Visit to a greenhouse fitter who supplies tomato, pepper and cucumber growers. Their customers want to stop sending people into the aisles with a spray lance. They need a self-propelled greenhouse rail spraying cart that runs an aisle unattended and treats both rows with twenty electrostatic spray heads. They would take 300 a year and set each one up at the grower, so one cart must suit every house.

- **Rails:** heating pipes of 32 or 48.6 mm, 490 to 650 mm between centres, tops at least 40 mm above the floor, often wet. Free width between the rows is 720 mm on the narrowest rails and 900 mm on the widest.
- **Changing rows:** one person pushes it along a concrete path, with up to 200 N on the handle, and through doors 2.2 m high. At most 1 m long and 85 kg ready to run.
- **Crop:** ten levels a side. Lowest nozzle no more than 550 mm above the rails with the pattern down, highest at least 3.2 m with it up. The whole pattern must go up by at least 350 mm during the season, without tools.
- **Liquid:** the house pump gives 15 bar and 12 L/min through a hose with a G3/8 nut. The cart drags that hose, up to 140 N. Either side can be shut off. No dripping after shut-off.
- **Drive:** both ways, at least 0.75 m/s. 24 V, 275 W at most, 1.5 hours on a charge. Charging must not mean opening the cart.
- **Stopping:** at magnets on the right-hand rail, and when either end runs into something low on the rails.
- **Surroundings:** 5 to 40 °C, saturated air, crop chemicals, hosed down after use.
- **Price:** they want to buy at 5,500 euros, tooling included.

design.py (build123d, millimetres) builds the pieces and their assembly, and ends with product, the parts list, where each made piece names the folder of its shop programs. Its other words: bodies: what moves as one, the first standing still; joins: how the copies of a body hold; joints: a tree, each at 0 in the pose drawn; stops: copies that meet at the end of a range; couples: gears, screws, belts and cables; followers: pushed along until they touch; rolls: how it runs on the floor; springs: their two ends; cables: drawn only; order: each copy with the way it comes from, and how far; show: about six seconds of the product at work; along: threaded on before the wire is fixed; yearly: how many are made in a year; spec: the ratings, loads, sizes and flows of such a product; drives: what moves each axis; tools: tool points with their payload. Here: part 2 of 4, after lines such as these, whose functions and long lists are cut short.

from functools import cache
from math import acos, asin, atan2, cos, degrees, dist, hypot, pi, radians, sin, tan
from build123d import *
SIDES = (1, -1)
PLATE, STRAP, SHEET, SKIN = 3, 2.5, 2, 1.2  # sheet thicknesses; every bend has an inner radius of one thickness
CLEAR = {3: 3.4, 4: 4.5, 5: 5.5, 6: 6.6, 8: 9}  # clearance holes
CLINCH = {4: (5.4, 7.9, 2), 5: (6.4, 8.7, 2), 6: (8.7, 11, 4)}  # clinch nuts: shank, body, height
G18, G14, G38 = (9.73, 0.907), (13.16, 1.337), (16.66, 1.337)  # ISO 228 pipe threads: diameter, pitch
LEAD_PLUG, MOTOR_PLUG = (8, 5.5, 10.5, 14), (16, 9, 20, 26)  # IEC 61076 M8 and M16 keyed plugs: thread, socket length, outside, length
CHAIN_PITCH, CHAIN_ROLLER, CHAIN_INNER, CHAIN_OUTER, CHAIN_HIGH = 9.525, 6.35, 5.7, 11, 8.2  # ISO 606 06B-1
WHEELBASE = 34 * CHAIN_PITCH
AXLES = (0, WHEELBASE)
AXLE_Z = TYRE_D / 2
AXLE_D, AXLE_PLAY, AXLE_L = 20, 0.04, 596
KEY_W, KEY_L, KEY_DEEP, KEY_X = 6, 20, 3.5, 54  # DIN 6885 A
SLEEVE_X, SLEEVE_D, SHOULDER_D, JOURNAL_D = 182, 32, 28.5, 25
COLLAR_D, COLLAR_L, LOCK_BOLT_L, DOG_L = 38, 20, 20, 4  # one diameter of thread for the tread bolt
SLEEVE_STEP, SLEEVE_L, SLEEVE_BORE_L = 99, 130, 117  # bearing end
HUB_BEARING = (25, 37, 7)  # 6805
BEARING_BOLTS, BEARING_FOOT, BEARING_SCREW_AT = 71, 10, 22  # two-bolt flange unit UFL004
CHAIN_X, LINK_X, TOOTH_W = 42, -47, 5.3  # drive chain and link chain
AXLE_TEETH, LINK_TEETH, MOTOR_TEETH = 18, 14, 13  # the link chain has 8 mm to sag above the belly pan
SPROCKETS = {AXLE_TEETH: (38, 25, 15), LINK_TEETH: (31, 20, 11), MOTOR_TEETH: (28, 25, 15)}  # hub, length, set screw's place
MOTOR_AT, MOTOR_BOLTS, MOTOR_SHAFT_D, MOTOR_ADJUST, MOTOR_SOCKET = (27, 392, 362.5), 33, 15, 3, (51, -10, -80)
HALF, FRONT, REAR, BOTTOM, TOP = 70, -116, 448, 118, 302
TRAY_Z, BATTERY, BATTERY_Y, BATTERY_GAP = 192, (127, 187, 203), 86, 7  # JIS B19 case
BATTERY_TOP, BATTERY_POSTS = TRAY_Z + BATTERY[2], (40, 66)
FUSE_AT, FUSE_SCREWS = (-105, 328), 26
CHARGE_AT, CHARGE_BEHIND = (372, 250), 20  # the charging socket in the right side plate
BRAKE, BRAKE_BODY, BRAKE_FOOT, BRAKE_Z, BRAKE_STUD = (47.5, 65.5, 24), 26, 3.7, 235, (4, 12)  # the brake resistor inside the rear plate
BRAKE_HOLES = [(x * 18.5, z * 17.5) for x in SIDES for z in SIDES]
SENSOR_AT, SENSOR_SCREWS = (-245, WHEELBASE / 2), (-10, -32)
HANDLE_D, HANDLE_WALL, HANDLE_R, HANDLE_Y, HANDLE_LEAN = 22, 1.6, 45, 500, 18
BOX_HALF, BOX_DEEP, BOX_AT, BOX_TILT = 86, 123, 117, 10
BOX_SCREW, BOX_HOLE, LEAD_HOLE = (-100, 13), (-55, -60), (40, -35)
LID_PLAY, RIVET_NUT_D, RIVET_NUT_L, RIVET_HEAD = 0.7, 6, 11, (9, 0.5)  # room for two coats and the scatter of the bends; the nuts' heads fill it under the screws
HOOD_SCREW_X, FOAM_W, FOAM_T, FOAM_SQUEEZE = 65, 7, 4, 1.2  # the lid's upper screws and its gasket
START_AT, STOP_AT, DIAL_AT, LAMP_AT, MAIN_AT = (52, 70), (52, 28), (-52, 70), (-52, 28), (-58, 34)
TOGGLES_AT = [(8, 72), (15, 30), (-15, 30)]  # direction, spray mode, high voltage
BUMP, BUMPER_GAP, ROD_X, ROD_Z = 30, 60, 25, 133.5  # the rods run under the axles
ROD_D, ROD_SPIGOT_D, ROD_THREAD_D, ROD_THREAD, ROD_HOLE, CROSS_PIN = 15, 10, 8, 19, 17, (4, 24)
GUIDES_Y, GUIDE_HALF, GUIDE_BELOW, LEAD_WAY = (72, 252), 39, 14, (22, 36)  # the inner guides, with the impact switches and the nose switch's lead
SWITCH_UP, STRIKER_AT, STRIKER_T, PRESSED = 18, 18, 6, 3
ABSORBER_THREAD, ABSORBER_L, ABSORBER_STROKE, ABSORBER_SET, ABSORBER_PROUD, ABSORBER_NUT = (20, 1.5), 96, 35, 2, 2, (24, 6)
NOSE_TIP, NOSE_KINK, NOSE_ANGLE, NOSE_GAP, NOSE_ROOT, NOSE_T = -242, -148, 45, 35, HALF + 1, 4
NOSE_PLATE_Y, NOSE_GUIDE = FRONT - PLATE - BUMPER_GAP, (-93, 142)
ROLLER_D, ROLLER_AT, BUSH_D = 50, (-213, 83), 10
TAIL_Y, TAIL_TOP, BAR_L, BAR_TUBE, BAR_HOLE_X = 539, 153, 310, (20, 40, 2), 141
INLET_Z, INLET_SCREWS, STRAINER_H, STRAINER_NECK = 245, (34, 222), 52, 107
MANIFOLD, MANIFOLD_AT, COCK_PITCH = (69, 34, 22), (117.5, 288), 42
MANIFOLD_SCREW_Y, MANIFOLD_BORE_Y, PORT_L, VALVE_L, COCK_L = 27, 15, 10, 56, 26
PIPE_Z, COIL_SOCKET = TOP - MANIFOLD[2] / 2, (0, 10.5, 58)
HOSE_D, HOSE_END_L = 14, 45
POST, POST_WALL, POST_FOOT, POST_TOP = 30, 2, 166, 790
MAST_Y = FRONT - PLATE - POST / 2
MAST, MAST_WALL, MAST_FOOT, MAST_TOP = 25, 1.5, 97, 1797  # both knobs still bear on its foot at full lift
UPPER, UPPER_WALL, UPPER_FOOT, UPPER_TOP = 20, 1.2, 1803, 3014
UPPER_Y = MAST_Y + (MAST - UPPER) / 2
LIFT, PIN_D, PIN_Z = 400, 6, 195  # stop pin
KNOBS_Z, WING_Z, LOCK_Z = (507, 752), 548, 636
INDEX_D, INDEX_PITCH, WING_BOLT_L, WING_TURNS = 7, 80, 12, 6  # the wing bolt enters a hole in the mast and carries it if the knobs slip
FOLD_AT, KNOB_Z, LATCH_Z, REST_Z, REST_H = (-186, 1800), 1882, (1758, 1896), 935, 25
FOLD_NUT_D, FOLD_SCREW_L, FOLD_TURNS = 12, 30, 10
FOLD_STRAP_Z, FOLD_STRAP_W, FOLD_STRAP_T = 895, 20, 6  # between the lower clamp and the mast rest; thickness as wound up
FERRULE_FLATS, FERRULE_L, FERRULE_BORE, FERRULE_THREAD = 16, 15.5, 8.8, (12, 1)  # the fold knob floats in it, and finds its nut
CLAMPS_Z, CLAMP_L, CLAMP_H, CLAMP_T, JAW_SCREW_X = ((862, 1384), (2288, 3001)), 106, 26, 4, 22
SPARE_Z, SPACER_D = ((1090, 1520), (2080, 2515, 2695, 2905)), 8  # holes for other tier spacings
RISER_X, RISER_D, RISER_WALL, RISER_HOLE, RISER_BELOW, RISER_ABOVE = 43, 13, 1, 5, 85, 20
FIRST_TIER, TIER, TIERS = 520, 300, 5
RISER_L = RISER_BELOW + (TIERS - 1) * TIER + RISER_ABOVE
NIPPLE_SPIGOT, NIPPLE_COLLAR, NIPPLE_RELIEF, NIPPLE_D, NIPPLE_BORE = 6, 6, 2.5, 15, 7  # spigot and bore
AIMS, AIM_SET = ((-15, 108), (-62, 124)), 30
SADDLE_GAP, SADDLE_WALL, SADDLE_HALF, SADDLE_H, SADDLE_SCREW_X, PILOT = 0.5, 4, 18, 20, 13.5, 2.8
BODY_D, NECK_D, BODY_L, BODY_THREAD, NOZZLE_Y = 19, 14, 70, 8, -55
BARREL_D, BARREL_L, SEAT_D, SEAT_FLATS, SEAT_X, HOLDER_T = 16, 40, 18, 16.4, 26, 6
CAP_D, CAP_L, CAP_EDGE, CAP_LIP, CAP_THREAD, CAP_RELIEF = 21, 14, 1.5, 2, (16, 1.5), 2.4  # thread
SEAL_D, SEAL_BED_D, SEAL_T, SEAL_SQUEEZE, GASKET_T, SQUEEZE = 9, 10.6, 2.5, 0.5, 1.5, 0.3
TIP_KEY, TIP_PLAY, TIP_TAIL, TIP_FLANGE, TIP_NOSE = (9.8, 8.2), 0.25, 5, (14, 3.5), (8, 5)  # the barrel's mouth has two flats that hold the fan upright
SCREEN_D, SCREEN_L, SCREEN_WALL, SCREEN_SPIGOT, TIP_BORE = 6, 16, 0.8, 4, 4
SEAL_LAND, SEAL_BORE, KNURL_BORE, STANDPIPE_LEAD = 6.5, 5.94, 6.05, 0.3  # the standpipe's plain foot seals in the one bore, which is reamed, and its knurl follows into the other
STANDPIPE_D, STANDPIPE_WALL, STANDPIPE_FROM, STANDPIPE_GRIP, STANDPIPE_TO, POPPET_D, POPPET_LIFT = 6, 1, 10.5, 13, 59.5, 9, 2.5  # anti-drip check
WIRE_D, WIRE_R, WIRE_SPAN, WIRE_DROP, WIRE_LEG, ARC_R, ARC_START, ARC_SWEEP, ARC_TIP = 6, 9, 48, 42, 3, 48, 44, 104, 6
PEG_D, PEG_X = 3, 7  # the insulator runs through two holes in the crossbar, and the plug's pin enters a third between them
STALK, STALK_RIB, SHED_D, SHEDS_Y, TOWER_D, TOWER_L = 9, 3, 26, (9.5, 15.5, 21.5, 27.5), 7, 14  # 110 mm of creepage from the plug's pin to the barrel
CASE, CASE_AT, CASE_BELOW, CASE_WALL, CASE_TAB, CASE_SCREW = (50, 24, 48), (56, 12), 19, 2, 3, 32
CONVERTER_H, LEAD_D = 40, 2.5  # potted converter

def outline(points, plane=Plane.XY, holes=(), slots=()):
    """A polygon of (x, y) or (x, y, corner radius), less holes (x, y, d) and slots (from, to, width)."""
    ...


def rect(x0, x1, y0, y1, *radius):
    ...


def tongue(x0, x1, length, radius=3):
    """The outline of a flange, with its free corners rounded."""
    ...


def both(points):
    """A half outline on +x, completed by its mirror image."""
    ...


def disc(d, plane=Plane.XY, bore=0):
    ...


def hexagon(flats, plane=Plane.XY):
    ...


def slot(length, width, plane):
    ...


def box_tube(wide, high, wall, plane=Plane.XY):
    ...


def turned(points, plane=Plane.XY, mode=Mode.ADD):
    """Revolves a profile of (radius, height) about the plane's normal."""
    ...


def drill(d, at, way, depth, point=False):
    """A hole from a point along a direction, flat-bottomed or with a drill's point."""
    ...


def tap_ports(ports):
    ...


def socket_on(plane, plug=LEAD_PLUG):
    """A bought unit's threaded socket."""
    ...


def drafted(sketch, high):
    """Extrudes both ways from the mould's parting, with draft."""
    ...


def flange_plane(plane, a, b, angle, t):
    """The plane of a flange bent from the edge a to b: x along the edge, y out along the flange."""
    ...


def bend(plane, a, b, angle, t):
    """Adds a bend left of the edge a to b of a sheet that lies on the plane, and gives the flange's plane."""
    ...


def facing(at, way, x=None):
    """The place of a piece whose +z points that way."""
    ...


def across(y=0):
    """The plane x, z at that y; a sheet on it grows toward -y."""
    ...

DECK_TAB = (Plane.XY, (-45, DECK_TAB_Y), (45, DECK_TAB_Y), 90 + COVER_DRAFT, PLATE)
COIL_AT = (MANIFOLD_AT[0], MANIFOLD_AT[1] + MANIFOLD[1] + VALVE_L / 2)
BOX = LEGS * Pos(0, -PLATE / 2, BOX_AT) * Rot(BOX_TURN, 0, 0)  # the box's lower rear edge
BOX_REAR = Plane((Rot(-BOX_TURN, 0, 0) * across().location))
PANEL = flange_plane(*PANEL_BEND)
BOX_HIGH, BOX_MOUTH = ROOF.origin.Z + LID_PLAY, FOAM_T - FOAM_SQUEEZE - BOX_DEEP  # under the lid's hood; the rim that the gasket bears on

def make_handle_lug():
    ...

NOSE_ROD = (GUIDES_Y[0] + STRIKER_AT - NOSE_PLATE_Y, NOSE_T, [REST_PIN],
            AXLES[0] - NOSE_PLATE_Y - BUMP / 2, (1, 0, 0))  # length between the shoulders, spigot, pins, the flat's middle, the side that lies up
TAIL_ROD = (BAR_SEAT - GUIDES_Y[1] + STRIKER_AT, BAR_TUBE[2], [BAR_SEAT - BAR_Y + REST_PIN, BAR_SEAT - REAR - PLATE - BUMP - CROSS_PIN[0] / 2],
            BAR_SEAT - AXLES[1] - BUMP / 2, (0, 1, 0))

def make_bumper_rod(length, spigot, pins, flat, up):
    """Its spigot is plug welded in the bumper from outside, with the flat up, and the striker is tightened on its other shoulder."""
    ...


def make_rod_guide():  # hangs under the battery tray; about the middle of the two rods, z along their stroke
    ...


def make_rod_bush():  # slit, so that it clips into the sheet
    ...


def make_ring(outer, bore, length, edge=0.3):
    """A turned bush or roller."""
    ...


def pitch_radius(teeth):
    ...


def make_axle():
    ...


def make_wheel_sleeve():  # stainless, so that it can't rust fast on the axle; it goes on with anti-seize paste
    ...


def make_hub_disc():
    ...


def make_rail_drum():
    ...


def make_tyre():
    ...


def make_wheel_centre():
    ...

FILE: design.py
def make_bearing_housing():
    ear = BEARING_BOLTS / 2
    with BuildPart() as housing:
        with BuildSketch() as foot:
            Circle(27.5)
            with Locations((ear, 0), (-ear, 0)):
                Circle(10)
            make_hull()
        extrude(amount=BEARING_FOOT)
        turned([(0, 0), (25, 0), (24, 18, 2), (0, 18)])
        turned([(0, 0), (16.1, 0), (16.1, 5), (19, 5), (19, 13), (16.1, 13), (16.1, 18), (0, 18)], mode=Mode.SUBTRACT)
        with Locations((ear, 0), (-ear, 0)):
            Hole(CLEAR[8] / 2)
    return housing.part


def make_bearing_insert():
    bore = AXLE_D / 2
    with BuildPart() as insert:
        turned([(bore, 2), (16, 2), (16, 5.05), (18.97, 5.05), (18.97, 12.95), (16, 12.95), (16, 26), (bore, 26)])
        drill(5, (0, 16, BEARING_SCREW_AT), (0, -1, 0), 8)
    return insert.part


def make_sprocket(teeth, bore, key):  # teeth about z = 0, keyway and first gap toward +y
    r, seat, (hub, length, screw_at) = pitch_radius(teeth), CHAIN_ROLLER / 2 + 0.1, SPROCKETS[teeth]
    with BuildPart() as sprocket:
        with BuildSketch(Plane.XY.offset(-TOOTH_W / 2)):
            Circle(r + 2.6)
            with PolarLocations(r, teeth, 90):
                Circle(seat, mode=Mode.SUBTRACT)
                Polygon((-1.3, -seat + 0.3), (4, -5.2), (4, 5.2), (-1.3, seat - 0.3), align=None, mode=Mode.SUBTRACT)
        extrude(amount=TOOTH_W)
        extrude(disc(hub), length - TOOTH_W / 2)
        Hole(bore / 2)
        extrude(outline(rect(-key / 2, key / 2, 0, bore / 2 + key / 2 - 0.2)), length, both=True, mode=Mode.SUBTRACT)
        drill(5, (hub / 2, 0, screw_at), (-1, 0, 0), hub / 2)
    return sprocket.part


def make_chain(a, teeth_a, b, teeth_b):
    """A roller chain round sprockets at a and b (y, z): two rows of side plates and the rollers."""
    ra, rb = pitch_radius(teeth_a), pitch_radius(teeth_b)
    heading, wrap = atan2(b[1] - a[1], b[0] - a[0]), acos((ra - rb) / dist(a, b))

    def seated(centre, teeth, start, sweep):
        turns = sorted((pi / 2 + 2 * pi * k / teeth - start) % (2 * pi) for k in range(teeth))
        return [Vector(centre) + Vector(cos(start + t), sin(start + t)) * pitch_radius(teeth) for t in turns if t <= sweep]

    def run(p, q):
        links = round((q - p).length / CHAIN_PITCH)
        return [p + (q - p) * (k / links) for k in range(1, links)]

    def loop(grow):
        with BuildSketch() as sketch:
            ends = [(c[0] + (r + grow) * cos(heading + s * wrap), c[1] + (r + grow) * sin(heading + s * wrap))
                    for c, r, s in ((a, ra, 1), (a, ra, -1), (b, rb, -1), (b, rb, 1))]
            add(outline(ends))
            for centre, r in ((a, ra), (b, rb)):
                with Locations(centre):
                    Circle(r + grow)
        return sketch.sketch

    on_a, on_b = seated(a, teeth_a, heading + wrap, 2 * (pi - wrap)), seated(b, teeth_b, heading - wrap, 2 * wrap)
    with BuildPart() as chain:
        with BuildSketch(*[Plane.YZ.offset(x) for x in (-CHAIN_OUTER / 2, CHAIN_INNER / 2)]):
            add(loop(CHAIN_HIGH / 2))
            add(loop(-CHAIN_HIGH / 2), mode=Mode.SUBTRACT)
        extrude(amount=(CHAIN_OUTER - CHAIN_INNER) / 2)
        with BuildSketch(Plane.YZ):
            with Locations(*on_a, *run(on_a[-1], on_b[0]), *on_b, *run(on_b[-1], on_a[0])):
                Circle(CHAIN_ROLLER / 2)
        extrude(amount=CHAIN_INNER / 2, both=True)
    return chain.part


def make_key(width):
    with BuildPart() as key:
        extrude(slot(KEY_L, width, Plane.XY), width)
    return key.part


def make_gearmotor():  # shaft along +z from the gearhead's face
    with BuildPart() as motor:
        extrude(outline(rect(-41, 41, -41, 41, 6)), -50)
        turned([(0, 2), (17, 2), (17, -50), (40, -50), (40, -156), (37, -156), (37, -170, 5), (0, -170)])
        extrude(outline(rect(30, 63, -22, 2, 4), Plane.XY.offset(MOTOR_SOCKET[2])), 25)
        socket_on(Plane(MOTOR_SOCKET, z_dir=(0, 0, -1)), MOTOR_PLUG)
        drill(MOTOR_SHAFT_D + 0.06, (0, 0, 2), (0, 0, -1), 27)
        for x in SIDES:
            for y in SIDES:
                drill(6, (x * MOTOR_BOLTS, y * MOTOR_BOLTS, 0), (0, 0, -1), 14)
    return motor.part


MOTOR_KEY_AT = CHAIN_X - MOTOR_AT[0] + 10


def make_motor_shaft():
    r = MOTOR_SHAFT_D / 2 - 0.01
    with BuildPart() as shaft:
        turned([(0, -24.9), (r, -24.9), (r, 38), (r - 1, 39), (0, 39)])
        extrude(slot(KEY_L, 5, Plane((0, MOTOR_SHAFT_D / 2 - 3, MOTOR_KEY_AT), (0, 0, 1), (0, 1, 0))), 5, mode=Mode.SUBTRACT)
    return shaft.part


# ---------------------------------------------------------------- mast

POST_HOLES = [(CLEAR[d], (0, -POST / 2, z - POST_FOOT), (0, 1, 0)) for z, d in zip((*KNOBS_Z, WING_Z, LOCK_Z), (8, 8, 6, 6))]
POST_HOLES.append((INDEX_D, (0, -POST / 2, PIN_Z - POST_FOOT), (0, 1, 0)))
POST_HOLES.append((PIN_D - 0.5, (POST / 2, 0, PIN_Z - POST_FOOT), (-1, 0, 0)))  # for a drift to drive the stop pin out


def make_post():
    with BuildPart() as post:
        extrude(box_tube(POST, POST, POST_WALL), POST_TOP - POST_FOOT)
        for hole in POST_HOLES:
            drill(*hole, POST_WALL + 1)
        way = Plane((-POST / 2, 0, PIN_Z - POST_FOOT + LIFT / 2), (0, 0, 1), (1, 0, 0))
        extrude(slot(LIFT + PIN_D, PIN_D + 1, way), POST_WALL + 1, mode=Mode.SUBTRACT)
    return post.part


def clamp_holes(k):
    """Diameter, start, direction and depth: for the bolt in the front wall, for its spacer in the back."""
    size, foot = ((MAST, MAST_FOOT), (UPPER, UPPER_FOOT))[k]
    return [(d, (0, -way * size / 2, z - foot), (0, way, 0), 5) for z in CLAMPS_Z[k] + SPARE_Z[k] for d, way in ((CLEAR[5], 1), (SPACER_D + 0.2, -1))]


INDEX_HOLES = [(INDEX_D, (0, -MAST / 2, WING_Z - lift - MAST_FOOT), (0, 1, 0), 5) for lift in range(0, LIFT + 1, INDEX_PITCH)]


def make_lower_mast():
    with BuildPart() as mast:
        extrude(box_tube(MAST, MAST, MAST_WALL), MAST_TOP - MAST_FOOT)
        drill(PIN_D, (-MAST / 2, 0, PIN_Z - MAST_FOOT), (1, 0, 0), MAST)
        for hole in clamp_holes(0) + INDEX_HOLES:
            drill(*hole)
    return mast.part


NUT_HOLE = (FOLD_NUT_D + 0.2, (0, -UPPER / 2, KNOB_Z - UPPER_FOOT), (0, 1, 0), UPPER + 5)


def make_upper_mast():
    with BuildPart() as mast:
        extrude(box_tube(UPPER, UPPER, UPPER_WALL), UPPER_TOP - UPPER_FOOT)
        for hole in [*clamp_holes(1), NUT_HOLE]:
            drill(*hole)
    return mast.part


def make_lower_cheek():  # about the fold's pivot; the two cheeks and the latch plate make a channel that holds the upper mast
    back, (low, high) = MAST_Y + MAST / 2 - FOLD_AT[0], [z - FOLD_AT[1] for z in LATCH_Z]
    with BuildPart() as cheek:
        extrude(outline([(-13, -8, 9), (back - 22, low, 6), (back, low), (back, high), (back - 12, high, 6), (back - 22, 34, 10), (-13, 12, 9)],
                        Plane.YZ, [(0, 0, CLEAR[6])]), SHEET)
    return cheek.part


def make_upper_cheek():  # about the fold's pivot
    back, foot = UPPER_Y + UPPER / 2 - 4 - FOLD_AT[0], UPPER_FOOT - FOLD_AT[1]
    with BuildPart() as cheek:
        extrude(outline([(-12, -12, 11), (10, -12, 10), (back - 24, foot), (back, foot, 3), (back, 70, 3), (back - 14, 70, 6), (-12, 8, 9)],
                        Plane.YZ, [(0, 0, BUSH_D + 0.3)]), SHEET)
    return cheek.part


def make_latch_plate():  # about the fold knob, which draws the upper mast against it
    low, high = [z - KNOB_Z for z in LATCH_Z]
    with BuildPart() as plate:
        extrude(outline(rect(-18, 18, low, high, 3), across(), [(0, 0, FERRULE_THREAD[0])]), STRAP)
    return plate.part


FOLDED_FACE = 2 * FOLD_AT[0] - UPPER_Y + UPPER / 2  # where the folded mast's near face lies


def make_mast_rest():
    reach, z = MAST_Y - FOLDED_FACE - 2 * PLATE, REST_H / 2
    with BuildPart() as rest:
        extrude(outline([(-reach, -z), (9, -z, 3), (9, z, 3), (-reach, z)], Plane.YZ), PLATE)
        extrude(outline(tongue(-z, z, 23), bend(Plane.YZ, (-reach, -z), (-reach, z), -90, PLATE)), PLATE)
    return rest.part


def make_fold_strap():  # holds both halves of the folded mast together; here it is wound round the lower one
    inner, outer = MAST / 2, MAST / 2 + FOLD_STRAP_T
    with BuildPart() as strap:
        extrude(outline(rect(-outer, outer, -outer, outer, 8)), FOLD_STRAP_W / 2, both=True)
        extrude(outline(rect(-inner, inner, -inner, inner, 1.5 * MAST_WALL)), FOLD_STRAP_W / 2, both=True, mode=Mode.SUBTRACT)
    return strap.part


def make_clamp_plate():
    with BuildPart() as plate:
        extrude(outline(rect(-CLAMP_L / 2, CLAMP_L / 2, -CLAMP_H / 2, CLAMP_H / 2, 2), across(), [(x * JAW_SCREW_X, 0, CLEAR[5]) for x in (-1, 0, 1)]), CLAMP_T)
    return plate.part


def jaw_section():
    """Its heel stands on the clamp plate and its groove on the riser, so the screw between them squeezes."""
    r, heel, tip = RISER_D / 2, MAST / 2 + 0.3, CLAMP_L / 2
    with BuildSketch() as section:
        add(outline([(heel, 0), (heel + 3, 0), (heel + 3, 3), (tip, 3, 1), (tip, 17, 8), (RISER_X - 8, 17, 6), (RISER_X - 14, 12, 4), (heel, 12, 2)]))
        with Locations((RISER_X, r)):
            Circle(r, mode=Mode.SUBTRACT)
            Rectangle(RISER_D, r, align=(Align.CENTER, Align.MAX), mode=Mode.SUBTRACT)
    return section.sketch


def make_clamp_jaw():
    with BuildPart() as jaw:
        extrude(jaw_section(), CLAMP_H / 2, both=True)
        drill(5, (JAW_SCREW_X, 0, 0), (0, 1, 0), 14)
    return jaw.part


def make_riser():  # z = 0 at its lowest head
    with BuildPart() as riser:
        extrude(disc(RISER_D, Plane.XY.offset(-RISER_BELOW), RISER_D - 2 * RISER_WALL), RISER_L)
        for k in range(TIERS):
            drill(RISER_HOLE, (0, -RISER_D / 2, k * TIER), (0, 1, 0), RISER_D / 2)
    return riser.part


NIPPLE_L = NIPPLE_COLLAR + NIPPLE_RELIEF + PORT_L


def make_riser_nipple():
    spigot, collar, thread, bore = RISER_D / 2 - RISER_WALL - 0.05, NIPPLE_D / 2, G14[0] / 2, NIPPLE_BORE / 2
    neck = NIPPLE_COLLAR + NIPPLE_RELIEF
    with BuildPart() as nipple:
        turned([(bore, -NIPPLE_SPIGOT), (spigot - 0.5, -NIPPLE_SPIGOT), (spigot, 0.5 - NIPPLE_SPIGOT), (spigot, 0), (collar, 0), (collar, NIPPLE_COLLAR),
                (thread - 1, NIPPLE_COLLAR), (thread - 1, neck), (thread, neck), (thread, NIPPLE_L - 1), (thread - 1, NIPPLE_L), (bore, NIPPLE_L)])
    return nipple.part


# ---------------------------------------------------------------- spray head

FORWARD = Plane((0, 0, 0), (1, 0, 0), (0, -1, 0))
OUTWARD = Plane((0, NOZZLE_Y, 0), (0, 1, 0), (1, 0, 0))
SEAL_END, NECK_END = STANDPIPE_FROM + SEAL_LAND, STANDPIPE_FROM + STANDPIPE_GRIP


def land_floor(r):
    """The reamed land ends in the drill's point, in which the standpipe's foot stands."""
    return r, STANDPIPE_FROM + (r - STANDPIPE_D / 2 + STANDPIPE_LEAD) * tan(radians(31))


BODY_BORE = [(0, 0), (1.65, 0), (1.5, STANDPIPE_FROM - 1), land_floor(1.5), land_floor(SEAL_BORE / 2), (SEAL_BORE / 2, SEAL_END),
             (KNURL_BORE / 2, SEAL_END + 0.5), (KNURL_BORE / 2, NECK_END), (5.3, NECK_END + 4), (5.8, BODY_L), (0, BODY_L)]
CHECK_PORT = (G14, (0, -BODY_L, 0), (0, 1, 0), BODY_THREAD + 2.1, BODY_THREAD + 4.2)  # thread, start, direction, tapped and drilled depth
SPIGOT_D, THREAD_X = RISER_HOLE - 0.2, SEAT_X + HOLDER_T + CAP_RELIEF


def seal_bed(d, inner, outer):
    """A washer, or its room, between two radii about the riser, on its front."""
    with BuildPart() as bed:
        extrude(disc(d, FORWARD, SPIGOT_D), RISER_D)
        extrude(disc(2 * outer, bore=2 * inner), d, both=True, mode=Mode.INTERSECT)
    return bed.part


def body_outside():
    """The nozzle body before its seat and bores are taken out."""
    r, tube, barrel, screw = RISER_D / 2, BODY_D / 2, BARREL_D / 2, CAP_THREAD[0] / 2
    with BuildPart() as body:
        drafted(disc(RISER_D + 2 * SADDLE_WALL), SADDLE_H)
        drafted(outline(rect(-SADDLE_HALF, SADDLE_HALF, -SADDLE_GAP - SADDLE_WALL, 3, 1)), SADDLE_H)
        turned([(0, r), (NECK_D / 2, r), (NECK_D / 2, NECK_END - 1), (tube, NECK_END + 3), (tube, BODY_L), (0, BODY_L)], FORWARD)
        for s in SIDES:
            turned([(0, 2), (4, 2), (3.6, 12), (0, 14)], Plane((s * SADDLE_SCREW_X, 0, 0), (1, 0, 0), (0, -1, 0)))
        turned([(0, 0), (barrel, 0), (barrel, SEAT_X - 4), (11, SEAT_X - 1.5), (11, SEAT_X), (0, SEAT_X)], OUTWARD)
        extrude(keyed(SEAT_D, SEAT_FLATS, OUTWARD.offset(SEAT_X)), HOLDER_T)
        turned([(0, SEAT_X), (screw - 1, SEAT_X), (screw - 1, THREAD_X), (screw, THREAD_X), (screw, BARREL_L - 0.8), (screw - 0.8, BARREL_L), (0, BARREL_L)], OUTWARD)
        extrude(outline(rect(-30, 30, -SADDLE_GAP, 20)), SADDLE_H, both=True, mode=Mode.SUBTRACT)
    return body.part


def keyed(d, flats, plane):
    """A round section with two flats: one keeps the insulator upright, one the fan."""
    with BuildSketch(plane) as section:
        Circle(d / 2)
        Rectangle(2 * d, flats, mode=Mode.INTERSECT)
    return section.sketch


def barrel_bore():
    with BuildPart() as bore:
        extrude(keyed(*TIP_KEY, OUTWARD.offset(BARREL_L)), BARREL_L, dir=(-1, 0, 0), taper=0.55)
    return bore.part


def saddle_room():
    """What the body leaves free on the riser's side: seat, seal bed and screw pilots, round the spigot."""
    r = RISER_D / 2
    with BuildPart() as room:
        Cylinder(r, SADDLE_H + 2)
        turned([(0, r - 2), (SPIGOT_D / 2, r - 2), (SPIGOT_D / 2, r + 3), (0, r + 3)], FORWARD, Mode.SUBTRACT)
        add(seal_bed(SEAL_BED_D, r - 0.5, r + SEAL_T - SEAL_SQUEEZE))
        for s in SIDES:
            extrude(disc(PILOT, Plane((s * SADDLE_SCREW_X, 0, 0), (1, 0, 0), (0, -1, 0))), 11)
    return room.part


def make_nozzle_body(tapped=True):
    with BuildPart() as body:
        add(body_outside())
        add(saddle_room(), mode=Mode.SUBTRACT)
        turned(BODY_BORE, FORWARD, Mode.SUBTRACT)
        add(barrel_bore(), mode=Mode.SUBTRACT)
        if tapped:
            tap_ports([CHECK_PORT])
    return body.part


def make_saddle_seal():  # a flat rubber washer as it lies on the riser; it fills four fifths of its bed
    return seal_bed(SEAL_D, RISER_D / 2 - SEAL_SQUEEZE, RISER_D / 2 + SEAL_T - SEAL_SQUEEZE)


def make_standpipe():  # leads the liquid past the barrel to the anti-drip poppet, which shuts on its end; it is knurled behind its plain foot
    with BuildPart() as pipe:
        extrude(disc(STANDPIPE_D, bore=STANDPIPE_D - 2 * STANDPIPE_WALL), STANDPIPE_TO - STANDPIPE_FROM)
        chamfer(pipe.faces().sort_by(Axis.Z)[0].outer_wire().edges(), STANDPIPE_LEAD)
    return pipe.part


CASE_BOSS = (CASE_AT[0] - CASE_SCREW, CASE_AT[1])


def make_saddle_strap():
    """The back half of the clamp, with the arm that carries the converter's case."""
    (x, y), z, pad = CASE_BOSS, SADDLE_H / 2, CASE_AT[0] - CASE[0] / 2 - 0.1
    with BuildPart() as strap:
        drafted(disc(RISER_D + 2 * SADDLE_WALL), SADDLE_H)
        drafted(outline(rect(-SADDLE_HALF, x + 1.5, -3, SADDLE_GAP + SADDLE_WALL, 1)), SADDLE_H)
        drafted(outline(rect(x - 1.5, x + 1.5, 2, y)), SADDLE_H)
        drafted(disc(8, Plane((x, y, 0))), SADDLE_H)
        drafted(outline(rect(x, pad - 1, y - 1.5, y + 1.5)), SADDLE_H)
        drafted(outline(rect(pad - 2.5, pad, y - 7, y + 7, 1)), SADDLE_H)
        extrude(outline(rect(-30, 30, -20, SADDLE_GAP)), SADDLE_H, both=True, mode=Mode.SUBTRACT)
        Hole(RISER_D / 2)
        turned([(0, -z), (PILOT / 2 + 0.05, -z), (PILOT / 2 - 0.06, 0), (PILOT / 2 + 0.05, z), (0, z)], Plane((x, y, 0)), Mode.SUBTRACT)
        for s in SIDES:
            drill(3.8, (s * SADDLE_SCREW_X, 0, 0), (0, 1, 0), 5)
    return strap.part


TIP_X = BARREL_L + GASKET_T - SQUEEZE
CAP_X, CAP_CORE, CAP_MOUTH, CAP_TAPPED = TIP_X + TIP_FLANGE[1] + CAP_LIP - CAP_L, CAP_THREAD[0] - CAP_THREAD[1], TIP_NOSE[0] + 0.5, 9.5


def make_nozzle_cap():
    """A union nut: it bears on the tip's flange and through that on the gasket, and stays clear of the insulator."""
    r = CAP_D / 2
    with BuildPart() as cap:
        turned([(0, 0), (r - 0.5, 0), (r, 0.5), (r, CAP_L - CAP_EDGE), (r - CAP_EDGE, CAP_L), (0, CAP_L)])
        drill(CAP_THREAD[0], (0, 0, 0), (0, 0, 1), CAP_TAPPED)
        drill(CAP_CORE, (0, 0, 0), (0, 0, 1), CAP_L - CAP_LIP)
        Hole(CAP_MOUTH / 2)
    return cap.part


def make_fan_tip():  # z = 0 under its flange; the slit stands square to the flats
    (flange, thick), (nose, proud) = TIP_FLANGE, TIP_NOSE
    high = thick + proud
    with BuildPart() as tip:
        turned([(0, 0), (flange / 2, 0), (flange / 2, thick), (nose / 2, thick), (nose / 2, high, 1.5), (0, high)])
        extrude(keyed(*[size - TIP_PLAY for size in TIP_KEY], Plane.XY), -TIP_TAIL)
        turned([(0, -TIP_TAIL), (TIP_BORE / 2, -TIP_TAIL), (TIP_BORE / 2, high - 3.5), (0.5, high - 2), (0.5, high), (0, high)], mode=Mode.SUBTRACT)
        extrude(outline([(0, high - 1.5), (0.6, high + 0.5), (-0.6, high + 0.5)], Plane.XZ), 5, both=True, mode=Mode.SUBTRACT)
    return tip.part


def make_tip_screen():
    r, inner, spigot = SCREEN_D / 2, SCREEN_D / 2 - SCREEN_WALL, TIP_BORE / 2 + 0.02
    with BuildPart() as screen:
        turned([(inner, -SCREEN_L), (r, -SCREEN_L), (r, 0), (spigot, 0), (spigot, SCREEN_SPIGOT - 0.3), (spigot - 0.2, SCREEN_SPIGOT),
                (spigot - 0.6, SCREEN_SPIGOT), (spigot - 0.6, -1), (inner, -1)])
        extrude(outline(rect(-1.8, 1.8, 1.5 - SCREEN_L, -1.5), Plane.YZ), SCREEN_D, both=True, mode=Mode.SUBTRACT)
    return screen.part


def make_tip_gasket():
    with BuildPart() as gasket:
        extrude(disc(TIP_FLANGE[0], bore=TIP_KEY[0] - 0.2), GASKET_T)
    return gasket.part


def make_drip_cap():  # z = 0 under its head
    with BuildPart() as cap:
        turned([(0, 0), (10.5, 0), (10.5, 6), (7, 9, 2), (0, 9)])
        with PolarLocations(10.5, 6):
            Cylinder(1.2, 5, align=(Align.CENTER, Align.CENTER, Align.MIN))
        shank(G14[0], BODY_THREAD)
        drill(POPPET_D + 0.06, (0, 0, -BODY_THREAD), (0, 0, 1), BODY_THREAD)
    return cap.part


def make_drip_poppet():  # z = 0 on its seat; its spring is inside the cap
    with BuildPart() as poppet:
        extrude(disc(POPPET_D), BODY_L - STANDPIPE_TO - POPPET_LIFT)
    return poppet.part


def tower_hole():
    with BuildPart() as hole:
        turned([(0, WIRE_D / 2), (PEG_D / 2, WIRE_D / 2), (PEG_D / 2, -WIRE_D / 2 - 1), (PEG_D / 2 + 0.2, -TOWER_L), (0, -TOWER_L)])
    return hole.part


def make_insulator():
    """A sleeve moulded over the electrode's crossbar with a tower for the plug, a stalk with four sheds, and a ring on the barrel; z along the barrel."""
    eye, stalk, shed = Plane((0, WIRE_DROP, 0)), Plane((0, 0, 0), (1, 0, 0), (0, 1, 0)), SHED_D / 2
    with BuildPart() as insulator:
        turned([(0, -13), (WIRE_D / 2 + 1, -13), (5.5, -11.5), (5.5, 11.5), (WIRE_D / 2 + 1, 13), (0, 13)], Plane.YZ)
        turned([(0, 0), (TOWER_D / 2 + 0.25, 0), (TOWER_D / 2, -TOWER_L), (0, -TOWER_L)])
        drafted(outline(rect(-STALK / 2, STALK / 2, 4, WIRE_DROP - 9)), STALK_RIB)
        drafted(outline(rect(-STALK_RIB / 2, STALK_RIB / 2, 4, SHEDS_Y[-1])), STALK)
        drafted(outline(rect(-STALK_RIB / 2, STALK_RIB / 2, SHEDS_Y[-1], WIRE_DROP - 9)), HOLDER_T)
        for y in SHEDS_Y:
            turned([(0, y - 1.2), (shed, y - 0.5), (shed, y + 0.5), (0, y + 1.2)], stalk)
        drafted(disc(SEAT_D + 6, eye), HOLDER_T)
        extrude(disc(WIRE_D, Plane.YZ), 14, both=True, mode=Mode.SUBTRACT)
        extrude(keyed(SEAT_D - 0.08, SEAT_FLATS - 0.08, eye), HOLDER_T, both=True, mode=Mode.SUBTRACT)
        add(tower_hole(), mode=Mode.SUBTRACT)
        with Locations((PEG_X, 0), (-PEG_X, 0)):
            Cylinder(PEG_D / 2, WIRE_D + 2)
    return insulator.part


BOOT_OUTLET = (12, 0, -TOWER_L - 1)


def make_electrode_plug():  # a boot that grips the insulator's tower, round a pin that enters the crossbar
    with BuildPart() as plug:
        turned([(0, -TOWER_L - 5), (5, -TOWER_L - 5, 2.5), (5, -6.5), (0, -6.5)])
        turned([(0, 0), (3.2, 0), (2.4, BOOT_OUTLET[0]), (0, BOOT_OUTLET[0])], Plane((0, 0, BOOT_OUTLET[2]), z_dir=(1, 0, 0)))
        drill(TOWER_D, (0, 0, -TOWER_L), (0, 0, 1), TOWER_L)
        turned([(0, -TOWER_L), (PEG_D / 2, -TOWER_L), (PEG_D / 2, 1.5), (PEG_D / 2 - 0.5, 2), (0, 2)])
    return plug.part


ARC_FROM, ARC_TO = [Vector(0, sin(radians(a)), cos(radians(a))) for a in (ARC_START, ARC_START + ARC_SWEEP)]  # the wire's heading at both ends of an arc
ARC_END = ARC_FROM * (WIRE_R + WIRE_LEG) + (ARC_TO - ARC_FROM).cross(Vector(-ARC_R, 0, 0)) + ARC_TO * ARC_TIP


def make_electrode():
    """One wire: a crossbar along x, and from each end an arc that bows toward +z round the fan."""
    x = WIRE_SPAN / 2
    with BuildPart() as electrode:
        with BuildLine() as path:
            Line((WIRE_R - x, 0, 0), (x - WIRE_R, 0, 0))
            for s in SIDES:
                end = Vector(s * x, 0, 0)
                corner = TangentArc((s * (x - WIRE_R), 0, 0), end + ARC_FROM * WIRE_R, tangent=(s, 0, 0))
                leg = Line(corner @ 1, corner @ 1 + ARC_FROM * WIRE_LEG)
                arc = TangentArc(leg @ 1, end + ARC_END - ARC_TO * ARC_TIP, tangent=ARC_FROM)
                Line(arc @ 1, end + ARC_END)
        wire = path.wire()
        with BuildSketch(Plane(wire @ 0, z_dir=wire % 0)):
            Circle(WIRE_D / 2)
        sweep(path=wire)
        with Locations((PEG_X, 0), (0, 0), (-PEG_X, 0)):
            Cylinder(PEG_D / 2, WIRE_D + 2, mode=Mode.SUBTRACT)
    return electrode.part


CASE_TOP, CASE_FLOOR = CASE[2] - CASE_BELOW, CASE_WALL - CASE_BELOW


def case_plan(inset, z):
    return outline(rect(inset - CASE[0] / 2, CASE[0] / 2 - inset, inset - CASE[1] / 2, CASE[1] / 2 - inset, 5 - inset), Plane.XY.offset(z))


def case_room():
    with BuildPart() as room:
        extrude(case_plan(CASE_WALL + 0.5, CASE_FLOOR), CASE_TOP - CASE_FLOOR, taper=-0.6)
        fillet(room.faces().sort_by(Axis.Z)[0].edges(), 0.8)
    return room.part


def make_converter_case():  # z = 0 under its tab
    with BuildPart() as case:
        extrude(case_plan(0, 0), CASE_TOP, taper=0.6)
        extrude(case_plan(0, 0), CASE_BELOW, dir=(0, 0, -1), taper=0.6)
        extrude(outline([(-CASE_SCREW - 5, -6, 4), (2 - CASE[0] / 2, -6), (2 - CASE[0] / 2, 6), (-CASE_SCREW - 5, 6, 4)], holes=[(-CASE_SCREW, 0, 3.8)]), CASE_TAB)
        for s in SIDES:
            gusset = [(-CASE_SCREW, CASE_TAB), (1 - CASE[0] / 2, CASE_TAB), (1 - CASE[0] / 2, CASE_TAB + 8)]
            extrude(outline(gusset, across(5.2 * s)), 0.8, both=True)
        add(case_room(), mode=Mode.SUBTRACT)
        drill(12.4, (0, 0, CASE_FLOOR), (0, 0, -1), CASE_WALL)
    return case.part


LID_HOLES = [(15.5, 0), (-15.5, 0)]  # the converter's two sockets, in and out


def make_case_lid():
    with BuildPart() as lid:
        extrude(case_plan(0.3, 0), CASE_WALL, taper=2)
        extrude(outline(tongue(-5, 5, 11, 4), Plane((CASE[0] / 2 - 2, 0, 0), (0, -1, 0), (0, 0, 1)), [(0, 6.5, 4)]), CASE_WALL)
        extrude(case_plan(CASE_WALL + 0.15, 0), -2)
        extrude(case_plan(CASE_WALL + 1.5, 0), -2, mode=Mode.SUBTRACT)
        with Locations(*LID_HOLES):
            Hole(LEAD_PLUG[0] / 2 + 0.15)
    return lid.part


def make_converter():  # z = 0 on the case's floor; the high-voltage lead is potted in the stub underneath
    with BuildPart() as converter:
        extrude(case_plan(CASE_WALL + 0.6, 0), CONVERTER_H)
        chamfer(converter.faces().sort_by(Axis.Z)[0].edges(), 0.8)
        turned([(0, 0), (6, 0), (6, -9), (4, -9), (4, -16), (0, -16)])
        for at in LID_HOLES:
            extrude(disc(LEAD_PLUG[0], Plane((*at, 0))), CASE[2])
            socket_on(Plane((*at, CASE[2])))
    return converter.part

# ---------------------------------------------------------------- liquid

def make_inlet_bracket():
    half, root, face = 25, INLET_Z - 2 * PLATE, across(PLATE)
    x, z = INLET_SCREWS
    with BuildPart() as bracket:
        extrude(outline(both([(x + 11, z - 12, 4), (x + 11, z + 12, 4), (half, z + 12), (half, root)]), face, [(s * x, z, CLEAR[5]) for s in SIDES]), PLATE)
        out = HANDLE_Y - REAR - 3 * PLATE
        extrude(outline(tongue(-half, half, out + 20, 8), bend(face, (-half, root), (half, root), -90, PLATE), [(0, out, 17)]), PLATE)
    return bracket.part


def make_strainer():
    with BuildPart() as strainer:
        extrude(outline(rect(-22, 22, -17, 17, 8)), STRAINER_H)
        neck = STRAINER_NECK - PORT_L
        turned([(0, -36), (G38[0] / 2, -36), (G38[0] / 2, 1), (7.5, 1), (7.5, neck), (G14[0] / 2, neck), (G14[0] / 2, STRAINER_NECK), (0, STRAINER_NECK)])
        extrude(hexagon(19, Plane.XY.offset(STRAINER_H)), 8)
        extrude(hexagon(22, Plane((0, 17, STRAINER_H / 2), (1, 0, 0), (0, 1, 0))), 7)
        Hole(4)
    return strainer.part


def manifold_ports():
    """Thread, start, direction, tapped and drilled depth of each port; the origin is on the front face."""
    tapped, drilled, (length, deep, _) = PORT_L + 2, PORT_L + 5, MANIFOLD
    front = [(G14, (s * COCK_PITCH / 2, 0, 0), (0, 1, 0), tapped, drilled) for s in SIDES]
    return front + [(G14, (0, deep, 0), (0, -1, 0), tapped, drilled + 2), (G18, (length / 2, MANIFOLD_BORE_Y, 0), (-1, 0, 0), 7, (length + COCK_PITCH) / 2)]


def make_manifold():
    length, deep, high = MANIFOLD
    with BuildPart() as manifold:
        Box(length, deep, high, align=(Align.CENTER, Align.MIN, Align.CENTER))
        tap_ports(manifold_ports())
        for s in SIDES:
            drill(5, (s * COCK_PITCH / 2, MANIFOLD_SCREW_Y, high / 2), (0, 0, -1), high)
    return manifold.part


def make_valve():
    with BuildPart() as valve:
        Box(30, VALVE_L, 20)
        extrude(disc(G14[0], Plane.XZ), VALVE_L / 2 + PORT_L, both=True)
        turned([(0, 0), (9, 0), (9, 18), (16, 18), (16, 58, 2), (5, 58), (5, 63), (0, 63)])
        socket_on(Plane(COIL_SOCKET))
        drill(7, (0, -VALVE_L, 0), (0, 1, 0), 2 * VALVE_L)
    return valve.part


def make_cock_body():  # flow along y, stem up
    with BuildPart() as body:
        extrude(hexagon(18, Plane.XZ), COCK_L / 2, both=True)
        extrude(disc(G14[0], Plane.XZ), COCK_L / 2 + PORT_L, both=True)
        drill(6, (0, -COCK_L, 0), (0, 1, 0), 2 * COCK_L)
        drill(11.04, (0, 0, -6.02), (0, 0, 1), 12.04)
        drill(5.04, (0, 0, 0), (0, 0, 1), 10)
    return body.part


def make_cock_lever():
    with BuildPart() as lever:
        turned([(0, -6), (5.5, -6), (5.5, 6), (2.5, 6), (2.5, 10), (0, 10)])
        drill(6, (0, -10, 0), (0, 1, 0), 20)
        extrude(outline([(-6, 7, 5), (-4, -28, 3), (4, -28, 3), (6, 7, 5)], Plane.XY.offset(9.5)), 4)
        extrude(outline(rect(-2, 2, -26, 3, 1.5), Plane.XY.offset(13.5)), 7)
    return lever.part


def make_hose_end():  # swivel nut at z = 0, crimped ferrule above
    with BuildPart() as end:
        extrude(hexagon(17), 14)
        turned([(0, 14), (6, 14), (6, 17), (8.3, 17), (8.3, HOSE_END_L, 1), (0, HOSE_END_L)])
        drill(G14[0], (0, 0, 0), (0, 0, 1), PORT_L)
        Hole(NIPPLE_BORE / 2)
    return end.part


def make_cap_nut():
    with BuildPart() as cap:
        extrude(hexagon(17), 12)
        turned([(0, 12), (8, 12), (7, 17, 3), (0, 17)])
        drill(G14[0], (0, 0, 0), (0, 0, 1), PORT_L)
    return cap.part


# ---------------------------------------------------------------- standard and bought parts

HEX = {4: (7, 2.8, 3.2, 5), 5: (8, 3.5, 4.7, 6.2), 6: (10, 4, 5.2, 7), 8: (13, 5.3, 6.8, 9.2)}  # across flats, head, nut, lock nut
PAN = {3: (5.6, 2.4), 3.5: (6.6, 2.9), 4: (8, 3.1), 5: (9.5, 3.7)}  # head diameter and height


def shank(d, length):
    turned([(0, 0), (d / 2, 0), (d / 2, 0.5 - length), (d / 2 - 0.5, -length), (0, -length)])


def hex_block(flats, high):
    extrude(hexagon(flats), high)
    turned([(flats / 2, high), (flats, high), (flats, high - flats / 2)], mode=Mode.SUBTRACT)


@cache
def make_bolt(d, length):
    with BuildPart() as bolt:
        hex_block(*HEX[d][:2])
        shank(d, length)
    return bolt.part


@cache
def make_pan_screw(d, length, pointed=False):
    head, high = PAN[d]
    with BuildPart() as screw:
        turned([(0, 0), (head / 2, 0), (head / 2, high / 2), (0.3 * head, high), (0, high)])
        turned([(0, 0), (d / 2, 0), (d / 2, 0.8 * d - length), (0.1 * d, -length), (0, -length)]) if pointed else shank(d, length)
        with Locations((0, 0, high)):
            Box(0.5 * head, 0.2 * d, high, mode=Mode.SUBTRACT)
            Box(0.2 * d, 0.5 * head, high, mode=Mode.SUBTRACT)
    return screw.part


@cache
def make_stud(d, length):
    with BuildPart() as stud:
        shank(d, length)
    return stud.part


@cache
def make_nut(d, flats, high):
    with BuildPart() as nut:
        hex_block(flats, high)
        Hole(d / 2)
    return nut.part


@cache
def make_lock_nut(d):
    flats, _, high, whole = HEX[d]
    with BuildPart() as nut:
        hex_block(flats, high)
        turned([(0, high), (0.47 * flats, high), (0.4 * flats, whole), (0, whole)])
        Hole(d / 2)
    return nut.part


@cache
def make_clinch_nut(d):
    neck, body, high = CLINCH[d]
    with BuildPart() as nut:
        turned([(d / 2, -0.9), (neck / 2, -0.9), (neck / 2, 0), (body / 2, 0), (body / 2, high), (d / 2, high)])
    return nut.part


def make_clinch_stud(d, length):  # z = 0 on the sheet's far face
    with BuildPart() as stud:
        turned([(0, 0), (d / 2, 0), (d / 2, length - 0.5), (d / 2 - 0.5, length), (0, length)])
    return stud.part


def make_rivet_nut():  # z = 0 under its head; closed, so that no water gets in along the screw. The fold behind the sheet is left out
    r, (head, high) = RIVET_NUT_D / 2, RIVET_HEAD
    with BuildPart() as nut:
        turned([(0, -RIVET_NUT_L), (r, -RIVET_NUT_L, 0.5), (r, 0), (head / 2, 0), (head / 2, high), (0, high)])
        drill(4, (0, 0, high), (0, 0, -1), RIVET_NUT_L - 0.5)
    return nut.part


def make_bearing_outer_ring():
    return make_ring(HUB_BEARING[1], 29.3, HUB_BEARING[2])


@cache
def make_washer(bore, outer, high):
    with BuildPart() as washer:
        extrude(disc(outer, bore=bore), high)
    return washer.part


def make_lock_bolt():  # DIN 561, its dog point in the axle's keyway
    with BuildPart() as bolt:
        hex_block(10, 6)
        turned([(0, 0), (4, 0), (4, DOG_L - LOCK_BOLT_L), (3, DOG_L - LOCK_BOLT_L), (3, -LOCK_BOLT_L), (0, -LOCK_BOLT_L)])
    return bolt.part


@cache
def make_wings(d, length):
    """A wing bolt, or with no length a wing nut."""
    with BuildPart() as wings:
        turned([(0, 0), (6, 0), (5, 7.8), (0, 7.8)])
        extrude(outline(both([(4, 2.8), (15, 9, 3), (15, 15.6, 3), (9, 15.6, 2), (4, 7.8)]), Plane.XZ), 1.2, both=True)
        shank(d, length) if length else Hole(d / 2)
    return wings.part


def make_knob(d, length, across_lobes, high):
    with BuildPart() as knob:
        turned([(0, 0), (d, 0), (d, high / 3), (across_lobes / 2, high / 2), (across_lobes / 2, high, 2), (0, high)])
        with PolarLocations(0.58 * across_lobes, 7), Locations((0, 0, high)):
            Cylinder(0.15 * across_lobes, 1.3 * high, mode=Mode.SUBTRACT)
        shank(d, length)
    return knob.part


def make_knob_ferrule():  # keeps the fold knob captive; its spring, which throws the free screw back, is inside it
    with BuildPart() as ferrule:
        hex_block(FERRULE_FLATS, FERRULE_L)
        extrude(disc(FERRULE_THREAD[0]), -STRAP)
        Hole(FERRULE_BORE / 2)
    return ferrule.part


def make_pin(d, length):
    with BuildPart() as pin:
        extrude(disc(d), length)
        chamfer(pin.edges().filter_by(GeomType.CIRCLE), d / 10)
    return pin.part


def make_plug(d, socket, outside, length):
    with BuildPart() as plug:
        turned([(d / 2, 0), (outside / 2, 0), (outside / 2, socket + 2, 1), (0.3 * outside, length, 0.5), (0, length), (0, socket + 0.8), (d / 2, socket + 0.8)])
    return plug.part


def make_tube_plug(wide, high, wall):
    x, y, rib = wide / 2, high / 2, wall - 0.03
    with BuildPart() as plug:
        extrude(outline(rect(-x, x, -y, y, 1.5 * wall)), 2.5)
        extrude(outline(rect(rib - x, x - rib, rib - y, y - rib, 1.5 * wall - rib)), -8)
    return plug.part


def make_handle_plug():
    r, inner = HANDLE_D / 2, HANDLE_D / 2 - HANDLE_WALL + 0.03
    with BuildPart() as plug:
        turned([(0, -10), (inner - 0.5, -10), (inner, -9), (inner, 0), (r, 0), (r, 2.5, 1.5), (0, 2.5)])
    return plug.part


def make_end_cap():
    r = WIRE_D / 2 - 0.03
    with BuildPart() as cap:
        turned([(r, -5.5), (r + 1.2, -5.5), (r + 1.2, 4, 3), (0, 4), (0, 0), (r, 0)])
    return cap.part


def make_port_plug():
    with BuildPart() as plug:
        hex_block(14, 5)
        shank(G18[0], 5)
    return plug.part


def make_grommet(hole, bore, wall):
    r = hole / 2
    with BuildPart() as grommet:
        turned([(bore / 2, -1.5), (r + 1.5, -1.5), (r + 1.5, 0), (r, 0), (r, wall), (r + 0.8, wall), (r - 0.5, wall + 2), (bore / 2, wall + 2)])
    return grommet.part


def make_cable_tie(tube, lead, apart):  # round a tube and the cable behind it
    def loop(grow):
        with BuildSketch() as sketch:
            Circle(tube / 2 + grow)
            Polygon(*[(s * (r + grow) * cos(slant), y + (r + grow) * sin(slant)) for s, r, y in sides], align=None)
            with Locations((0, apart)):
                Circle(lead / 2 + grow)
        return sketch.sketch

    slant = asin((tube - lead) / 2 / apart)
    sides = [(1, tube / 2, 0), (1, lead / 2, apart), (-1, lead / 2, apart), (-1, tube / 2, 0)]
    with BuildPart() as tie:
        extrude(loop(1), 1.8, both=True)
        with Locations((tube / 2 + 2, 0)):
            Box(4, 5, 5)
        extrude(loop(0), 3, both=True, mode=Mode.SUBTRACT)
    return tie.part


def make_battery():
    wide, long, high = BATTERY
    with BuildPart() as battery:
        extrude(outline(rect(-wide / 2, wide / 2, -long / 2, long / 2, 6)), high)
        fillet(battery.faces().sort_by(Axis.Z)[0].edges(), 3)
        for s in SIDES:
            turned([(0, 0), (11, 0), (11, 5), (7, 5), (7, 24, 1), (0, 24)], Plane((BATTERY_POSTS[0], s * BATTERY_POSTS[1], high)))
    return battery.part


def make_battery_clamp():
    with BuildPart() as clamp:
        extrude(outline([(-10, -10, 8), (10, -10, 8), (10, 10), (4, 12), (4, 26), (-4, 26), (-4, 12), (-10, 10)], holes=[(0, 0, 14)]), 12)
    return clamp.part


def make_terminal_boot():  # covers the post and its clamp, and is open where the lead leaves
    with BuildPart() as boot:
        extrude(outline(both([(13, -13, 10), (13, 13, 3), (6.5, 16), (6.5, 30)]), Plane.XY.offset(-8)), 25.5)
        extrude(outline(both([(11.5, -11.5, 9), (11.5, 12), (5, 14.5), (5, 30)]), Plane.XY.offset(-8)), 22, mode=Mode.SUBTRACT)
        turned([(0, 12), (8.5, 12), (8.5, 15), (0, 15)])
        drill(13.6, (0, 0, 12), (0, 0, 1), 4)
    return boot.part


def make_fuse_holder():
    with BuildPart() as holder:
        extrude(outline(rect(-FUSE_SCREWS - 6, FUSE_SCREWS + 6, -10, 10, 3), holes=[(s * FUSE_SCREWS, 0, CLEAR[4]) for s in SIDES]), 4)
        extrude(outline(rect(-19, 19, -10, 10, 2)), 26)
    return holder.part


def make_brake_resistor():  # z = 0 on its foot; its lead is potted in the +y end
    x, y, high = BRAKE[0] / 2, BRAKE[1] / 2, BRAKE[2]
    with BuildPart() as resistor:
        extrude(outline(rect(-x, x, -y, y, 2), holes=[(*at, CLEAR[BRAKE_STUD[0]]) for at in BRAKE_HOLES]), BRAKE_FOOT)
        extrude(outline(tongue(-BRAKE_BODY / 2, BRAKE_BODY / 2, high), across(y)), BRAKE[1])
        with Locations((0, 0, high)), GridLocations(4, 0, 5, 1):
            Box(2, BRAKE[1], 6, mode=Mode.SUBTRACT)
    return resistor.part


SWITCH_SOCKET = (12, 0, -26)


def make_impact_switch():  # z = 0 on the panel's inner face, M12 neck along +z
    with BuildPart() as switch:
        extrude(outline(rect(-22, 22, -9, 9, 2)), -26)
        extrude(disc(12), 13)
        socket_on(Plane(SWITCH_SOCKET, z_dir=(0, 0, -1)))
        drill(7.1, (0, 0, 13), (0, 0, -1), 28)
        drill(10, (0, 0, -3), (0, 0, -1), 8)
    return switch.part


def make_switch_plunger():
    with BuildPart() as plunger:
        turned([(0, -5), (4.9, -5), (4.9, -3), (3.5, -3), (3.5, STRIKER_AT + PRESSED, 1.5), (0, STRIKER_AT + PRESSED)])
    return plunger.part


def make_marker_sensor():
    with BuildPart() as sensor:
        turned([(0, -58), (6, -58), (6, 12), (0, 12)])
        socket_on(Plane.XY.offset(12))
    return sensor.part


def make_panel_device(thread, bezel, behind, top):
    """A switch or lamp that goes in from the front: z = 0 on the panel, top the profile of what the hand works."""
    with BuildPart() as device:
        turned([(0, -behind), (thread / 2 - 1, -behind), (thread / 2 - 1, -10), (thread / 2, -10), (thread / 2, 0), (bezel / 2, 0), (bezel / 2, 3), *top])
    return device.part


# ---------------------------------------------------------------- places

X, Y, Z = Vector(1, 0, 0), Vector(0, 1, 0), Vector(0, 0, 1)
CORNERS = [(y, side) for y in AXLES for side in SIDES]
ENDS = [facing((0, y, AXLE_Z), X * side, -Z) for y, side in CORNERS]  # z outward along an axle, from its middle
FLANGES = [facing((side * HALF, y, AXLE_Z), X * side, Y * side) for y, side in CORNERS]
BEARING_SEATS = [end * Pos(0, 0, SLEEVE_X + z) for end in ENDS for z in (SLEEVE_STEP, SLEEVE_L - HUB_BEARING[2])]
MOTOR = facing(MOTOR_AT, X, Y)
LINK_WHEELS, AXLE_WHEEL = [facing((LINK_X, y, AXLE_Z), -X, -Y) for y in AXLES], facing((CHAIN_X, WHEELBASE, AXLE_Z), X, Y)
MOTOR_WHEEL = MOTOR * Pos(0, 0, CHAIN_X - MOTOR_AT[0])
END_FACES = [(FRONT, -Y), (REAR, Y)]
ROD_GUIDES = [facing((0, y, ROD_Z), Y * way, -X * way) for y, way in zip(GUIDES_Y, SIDES)]  # nose, tail; z along the stroke
IMPACTS = [g * Pos(0, SWITCH_UP, 0) * Rot(0, 0, 90) for g in ROD_GUIDES]
INNER_BUSHES = [g * Pos(s * ROD_X, 0, 0) for g in ROD_GUIDES for s in SIDES]
ROD_EXITS = [facing((-way * s * ROD_X, y, ROD_Z), -Y * way, X * way) for y, way in zip((FRONT - PLATE, TAIL_Y), SIDES) for s in SIDES]  # z toward the bumper
OUTER_BUSHES = [e * Pos(0, 0, -PLATE) for e in ROD_EXITS]
NOSE_RODS = [b * Pos(0, 0, STRIKER_AT - NOSE_ROD[0]) * Rot(0, 0, 90) for b in INNER_BUSHES[:2]]  # their pins lie level, above the front plate's foot
TAIL_RODS = [b * Pos(0, 0, STRIKER_AT - TAIL_ROD[0]) for b in INNER_BUSHES[2:]]
CROSS_PINS = [r * facing((0, -CROSS_PIN[1] / 2, at), Y) for rods, pins in ((NOSE_RODS, NOSE_ROD[2]), (TAIL_RODS, TAIL_ROD[2])) for at in pins for r in rods]
ROD_ENDS = [b * Pos(0, 0, STRIKER_AT + STRIKER_T) for b in INNER_BUSHES]
ABSORBER = ROD_GUIDES[1] * Pos(0, 0, STRIKER_AT - ABSORBER_PROUD)
LEAD_GUIDES = [g * Pos(-way * LEAD_WAY[0], LEAD_WAY[1], 0) for g, way in zip(ROD_GUIDES, SIDES)]  # on the left, away from the link chain
BRAKE_AT, CHARGER = facing((0, REAR, BRAKE_Z), -Y, X), facing((-HALF, *CHARGE_AT), -X)
GUIDES = [facing((s * HALF, *NOSE_GUIDE), X * s) for s in SIDES]
ROLLER = facing((-NOSE_GAP / 2, *ROLLER_AT), X)
SENSOR = Pos(*SENSOR_AT, BOTTOM - SHEET - STRAP)
BATTERIES = [Pos(0, BATTERY_Y + s * (BATTERY[1] + BATTERY_GAP) / 2, TRAY_Z) for s in (-1, 1)]
POSTS = [b * Pos(BATTERY_POSTS[0], s * BATTERY_POSTS[1], BATTERY[2] + 8) * Rot(0, 0, 90) for b in BATTERIES for s in (-1, 1)]
COCKS = [Pos(MANIFOLD_AT[0] + s * COCK_PITCH / 2, MANIFOLD_AT[1] - COCK_L / 2, PIPE_Z) for s in SIDES]
STRAINER = Pos(0, HANDLE_Y, INLET_Z)
COVER_TAB = Pos(0, 0, TOP) * flange_plane(*DECK_TAB).location
POST_FACE = MAST_Y - POST / 2
MAST_FACES = (MAST_Y - MAST / 2, UPPER_Y - UPPER / 2)
CLAMPS = [Pos(0, y, z) for y, levels in zip(MAST_FACES, CLAMPS_Z) for z in levels]
PIVOT = Pos(0, *FOLD_AT)
FOLD_KNOB = facing((0, MAST_Y + MAST / 2 + STRAP, KNOB_Z), Y, X)
WING_BOLT = facing((0, MAST_FACES[0] + MAST_WALL + 3 - WING_BOLT_L, WING_Z), -Y, X)
RISER_SIDES = [(k, side) for k in (0, 1) for side in SIDES]
RISER_AIMS = (0, 0, AIM_SET, 0)
RISERS = [Pos(side * RISER_X, MAST_FACES[k] + RISER_D / 2, FIRST_TIER + k * TIERS * TIER) * Rot(0, 0, side * aim)
          for (k, side), aim in zip(RISER_SIDES, RISER_AIMS)]
NIPPLES = [r * end for r in RISERS for end in (facing((0, 0, -RISER_BELOW), -Z, X), Pos(0, 0, RISER_L - RISER_BELOW))]
MOUTHS = [n * Pos(0, 0, NIPPLE_L - PORT_L) for n in NIPPLES]
HOSE_ENDS = [MOUTHS[k] for k in (0, 1, 2, 3, 4, 6)] + [c * facing((0, -COCK_L / 2, 0), -Y, X) for c in COCKS] \
    + [facing((COIL_AT[0], COIL_AT[1] + VALVE_L / 2, PIPE_Z), Y, X), STRAINER * Pos(0, 0, STRAINER_NECK - PORT_L)]
HEADS = [(r * Pos(0, 0, k * TIER), side) for r, (_, side) in zip(RISERS, RISER_SIDES) for k in range(TIERS)]
SADDLES = [head * Rot(0, 90 - 90 * side, 0) for head, side in HEADS]
BARRELS = [head * facing((0, NOZZLE_Y, 0), X * side, Y * side) for head, side in HEADS]
CASES = [head * Pos(side * CASE_AT[0], CASE_AT[1], SADDLE_H / 2) * Rot(0, 0, 90 - 90 * side) for head, side in HEADS]
HOLDER_X = SEAT_X + HOLDER_T / 2
END_CAPS = [b * facing(Vector(-WIRE_SPAN / 2, -WIRE_DROP, HOLDER_X) + ARC_END, ARC_TO) for b in BARRELS[:2 * TIERS]]  # on the lower heads
ELECTRODE_PLUGS = [b * Pos(0, -WIRE_DROP, HOLDER_X) * Rot(0, 0, 90 - 90 * side) for b, (_, side) in zip(BARRELS, HEADS)]
CASE_PLUGS = [c * Pos(*at, CASE_TOP + CASE_WALL) for c in CASES for at in LID_HOLES]  # the plug at the chain's end is a blank
SWITCH_PLUGS = [i * facing(SWITCH_SOCKET, -Z) for i in IMPACTS]
SENSOR_PLUG, VALVE_PLUG, POWER_PLUG = SENSOR * Pos(0, 0, 12), Pos(*COIL_AT, PIPE_Z) * Pos(COIL_SOCKET), MOTOR * facing(MOTOR_SOCKET, -Z)
LID_SCREWS = [BOX * facing((s * (BOX_HALF + LID_PLAY), *BOX_SCREW), X * s) for s in SIDES] + [BOX * Pos(s * HOOD_SCREW_X, BOX_SCREW[0], BOX_HIGH) for s in SIDES]


def on_panel(at, plane=PANEL):
    return BOX * plane.location * facing((*at, 0), -Z, X)


BIG_DEVICES = [on_panel(START_AT), on_panel(STOP_AT), on_panel(DIAL_AT), on_panel(MAIN_AT, BOX_REAR)]
SMALL_DEVICES = [on_panel(at) for at in (*TOGGLES_AT, LAMP_AT)]
BIG_BEHIND, SMALL_BEHIND = 28, 20
BEHIND_PANEL = facing((0, 0, -SKIN), -Z)

if __name__ == "__main__":
    end_bolt, plate_nut, big_bolt, big_nut = make_bolt(6, 12), make_clinch_nut(6), make_bolt(8, 20), make_lock_nut(8)
    axle, sleeve, hub_disc, drum, tyre, centre = make_axle(), make_wheel_sleeve(), make_hub_disc(), make_rail_drum(), make_tyre(), make_wheel_centre()
    housing, insert, sprocket, key = make_bearing_housing(), make_bearing_insert(), make_sprocket(LINK_TEETH, AXLE_D, KEY_W), make_key(KEY_W)
    inner_ring, outer_ring = make_washer(HUB_BEARING[0], 28.84, HUB_BEARING[2]), make_bearing_outer_ring()
    lock_bolt, lug, nose_rod, tail_rod = make_lock_bolt(), make_handle_lug(), make_bumper_rod(*NOSE_ROD), make_bumper_rod(*TAIL_ROD)
    rod_guide, rod_bush, cross_pin, bar_plug = make_rod_guide(), make_rod_bush(), make_pin(*CROSS_PIN), make_tube_plug(*BAR_TUBE)
    boot, rivet_nut, lead_plug, electrode_plug = make_terminal_boot(), make_rivet_nut(), make_plug(*LEAD_PLUG), make_electrode_plug()
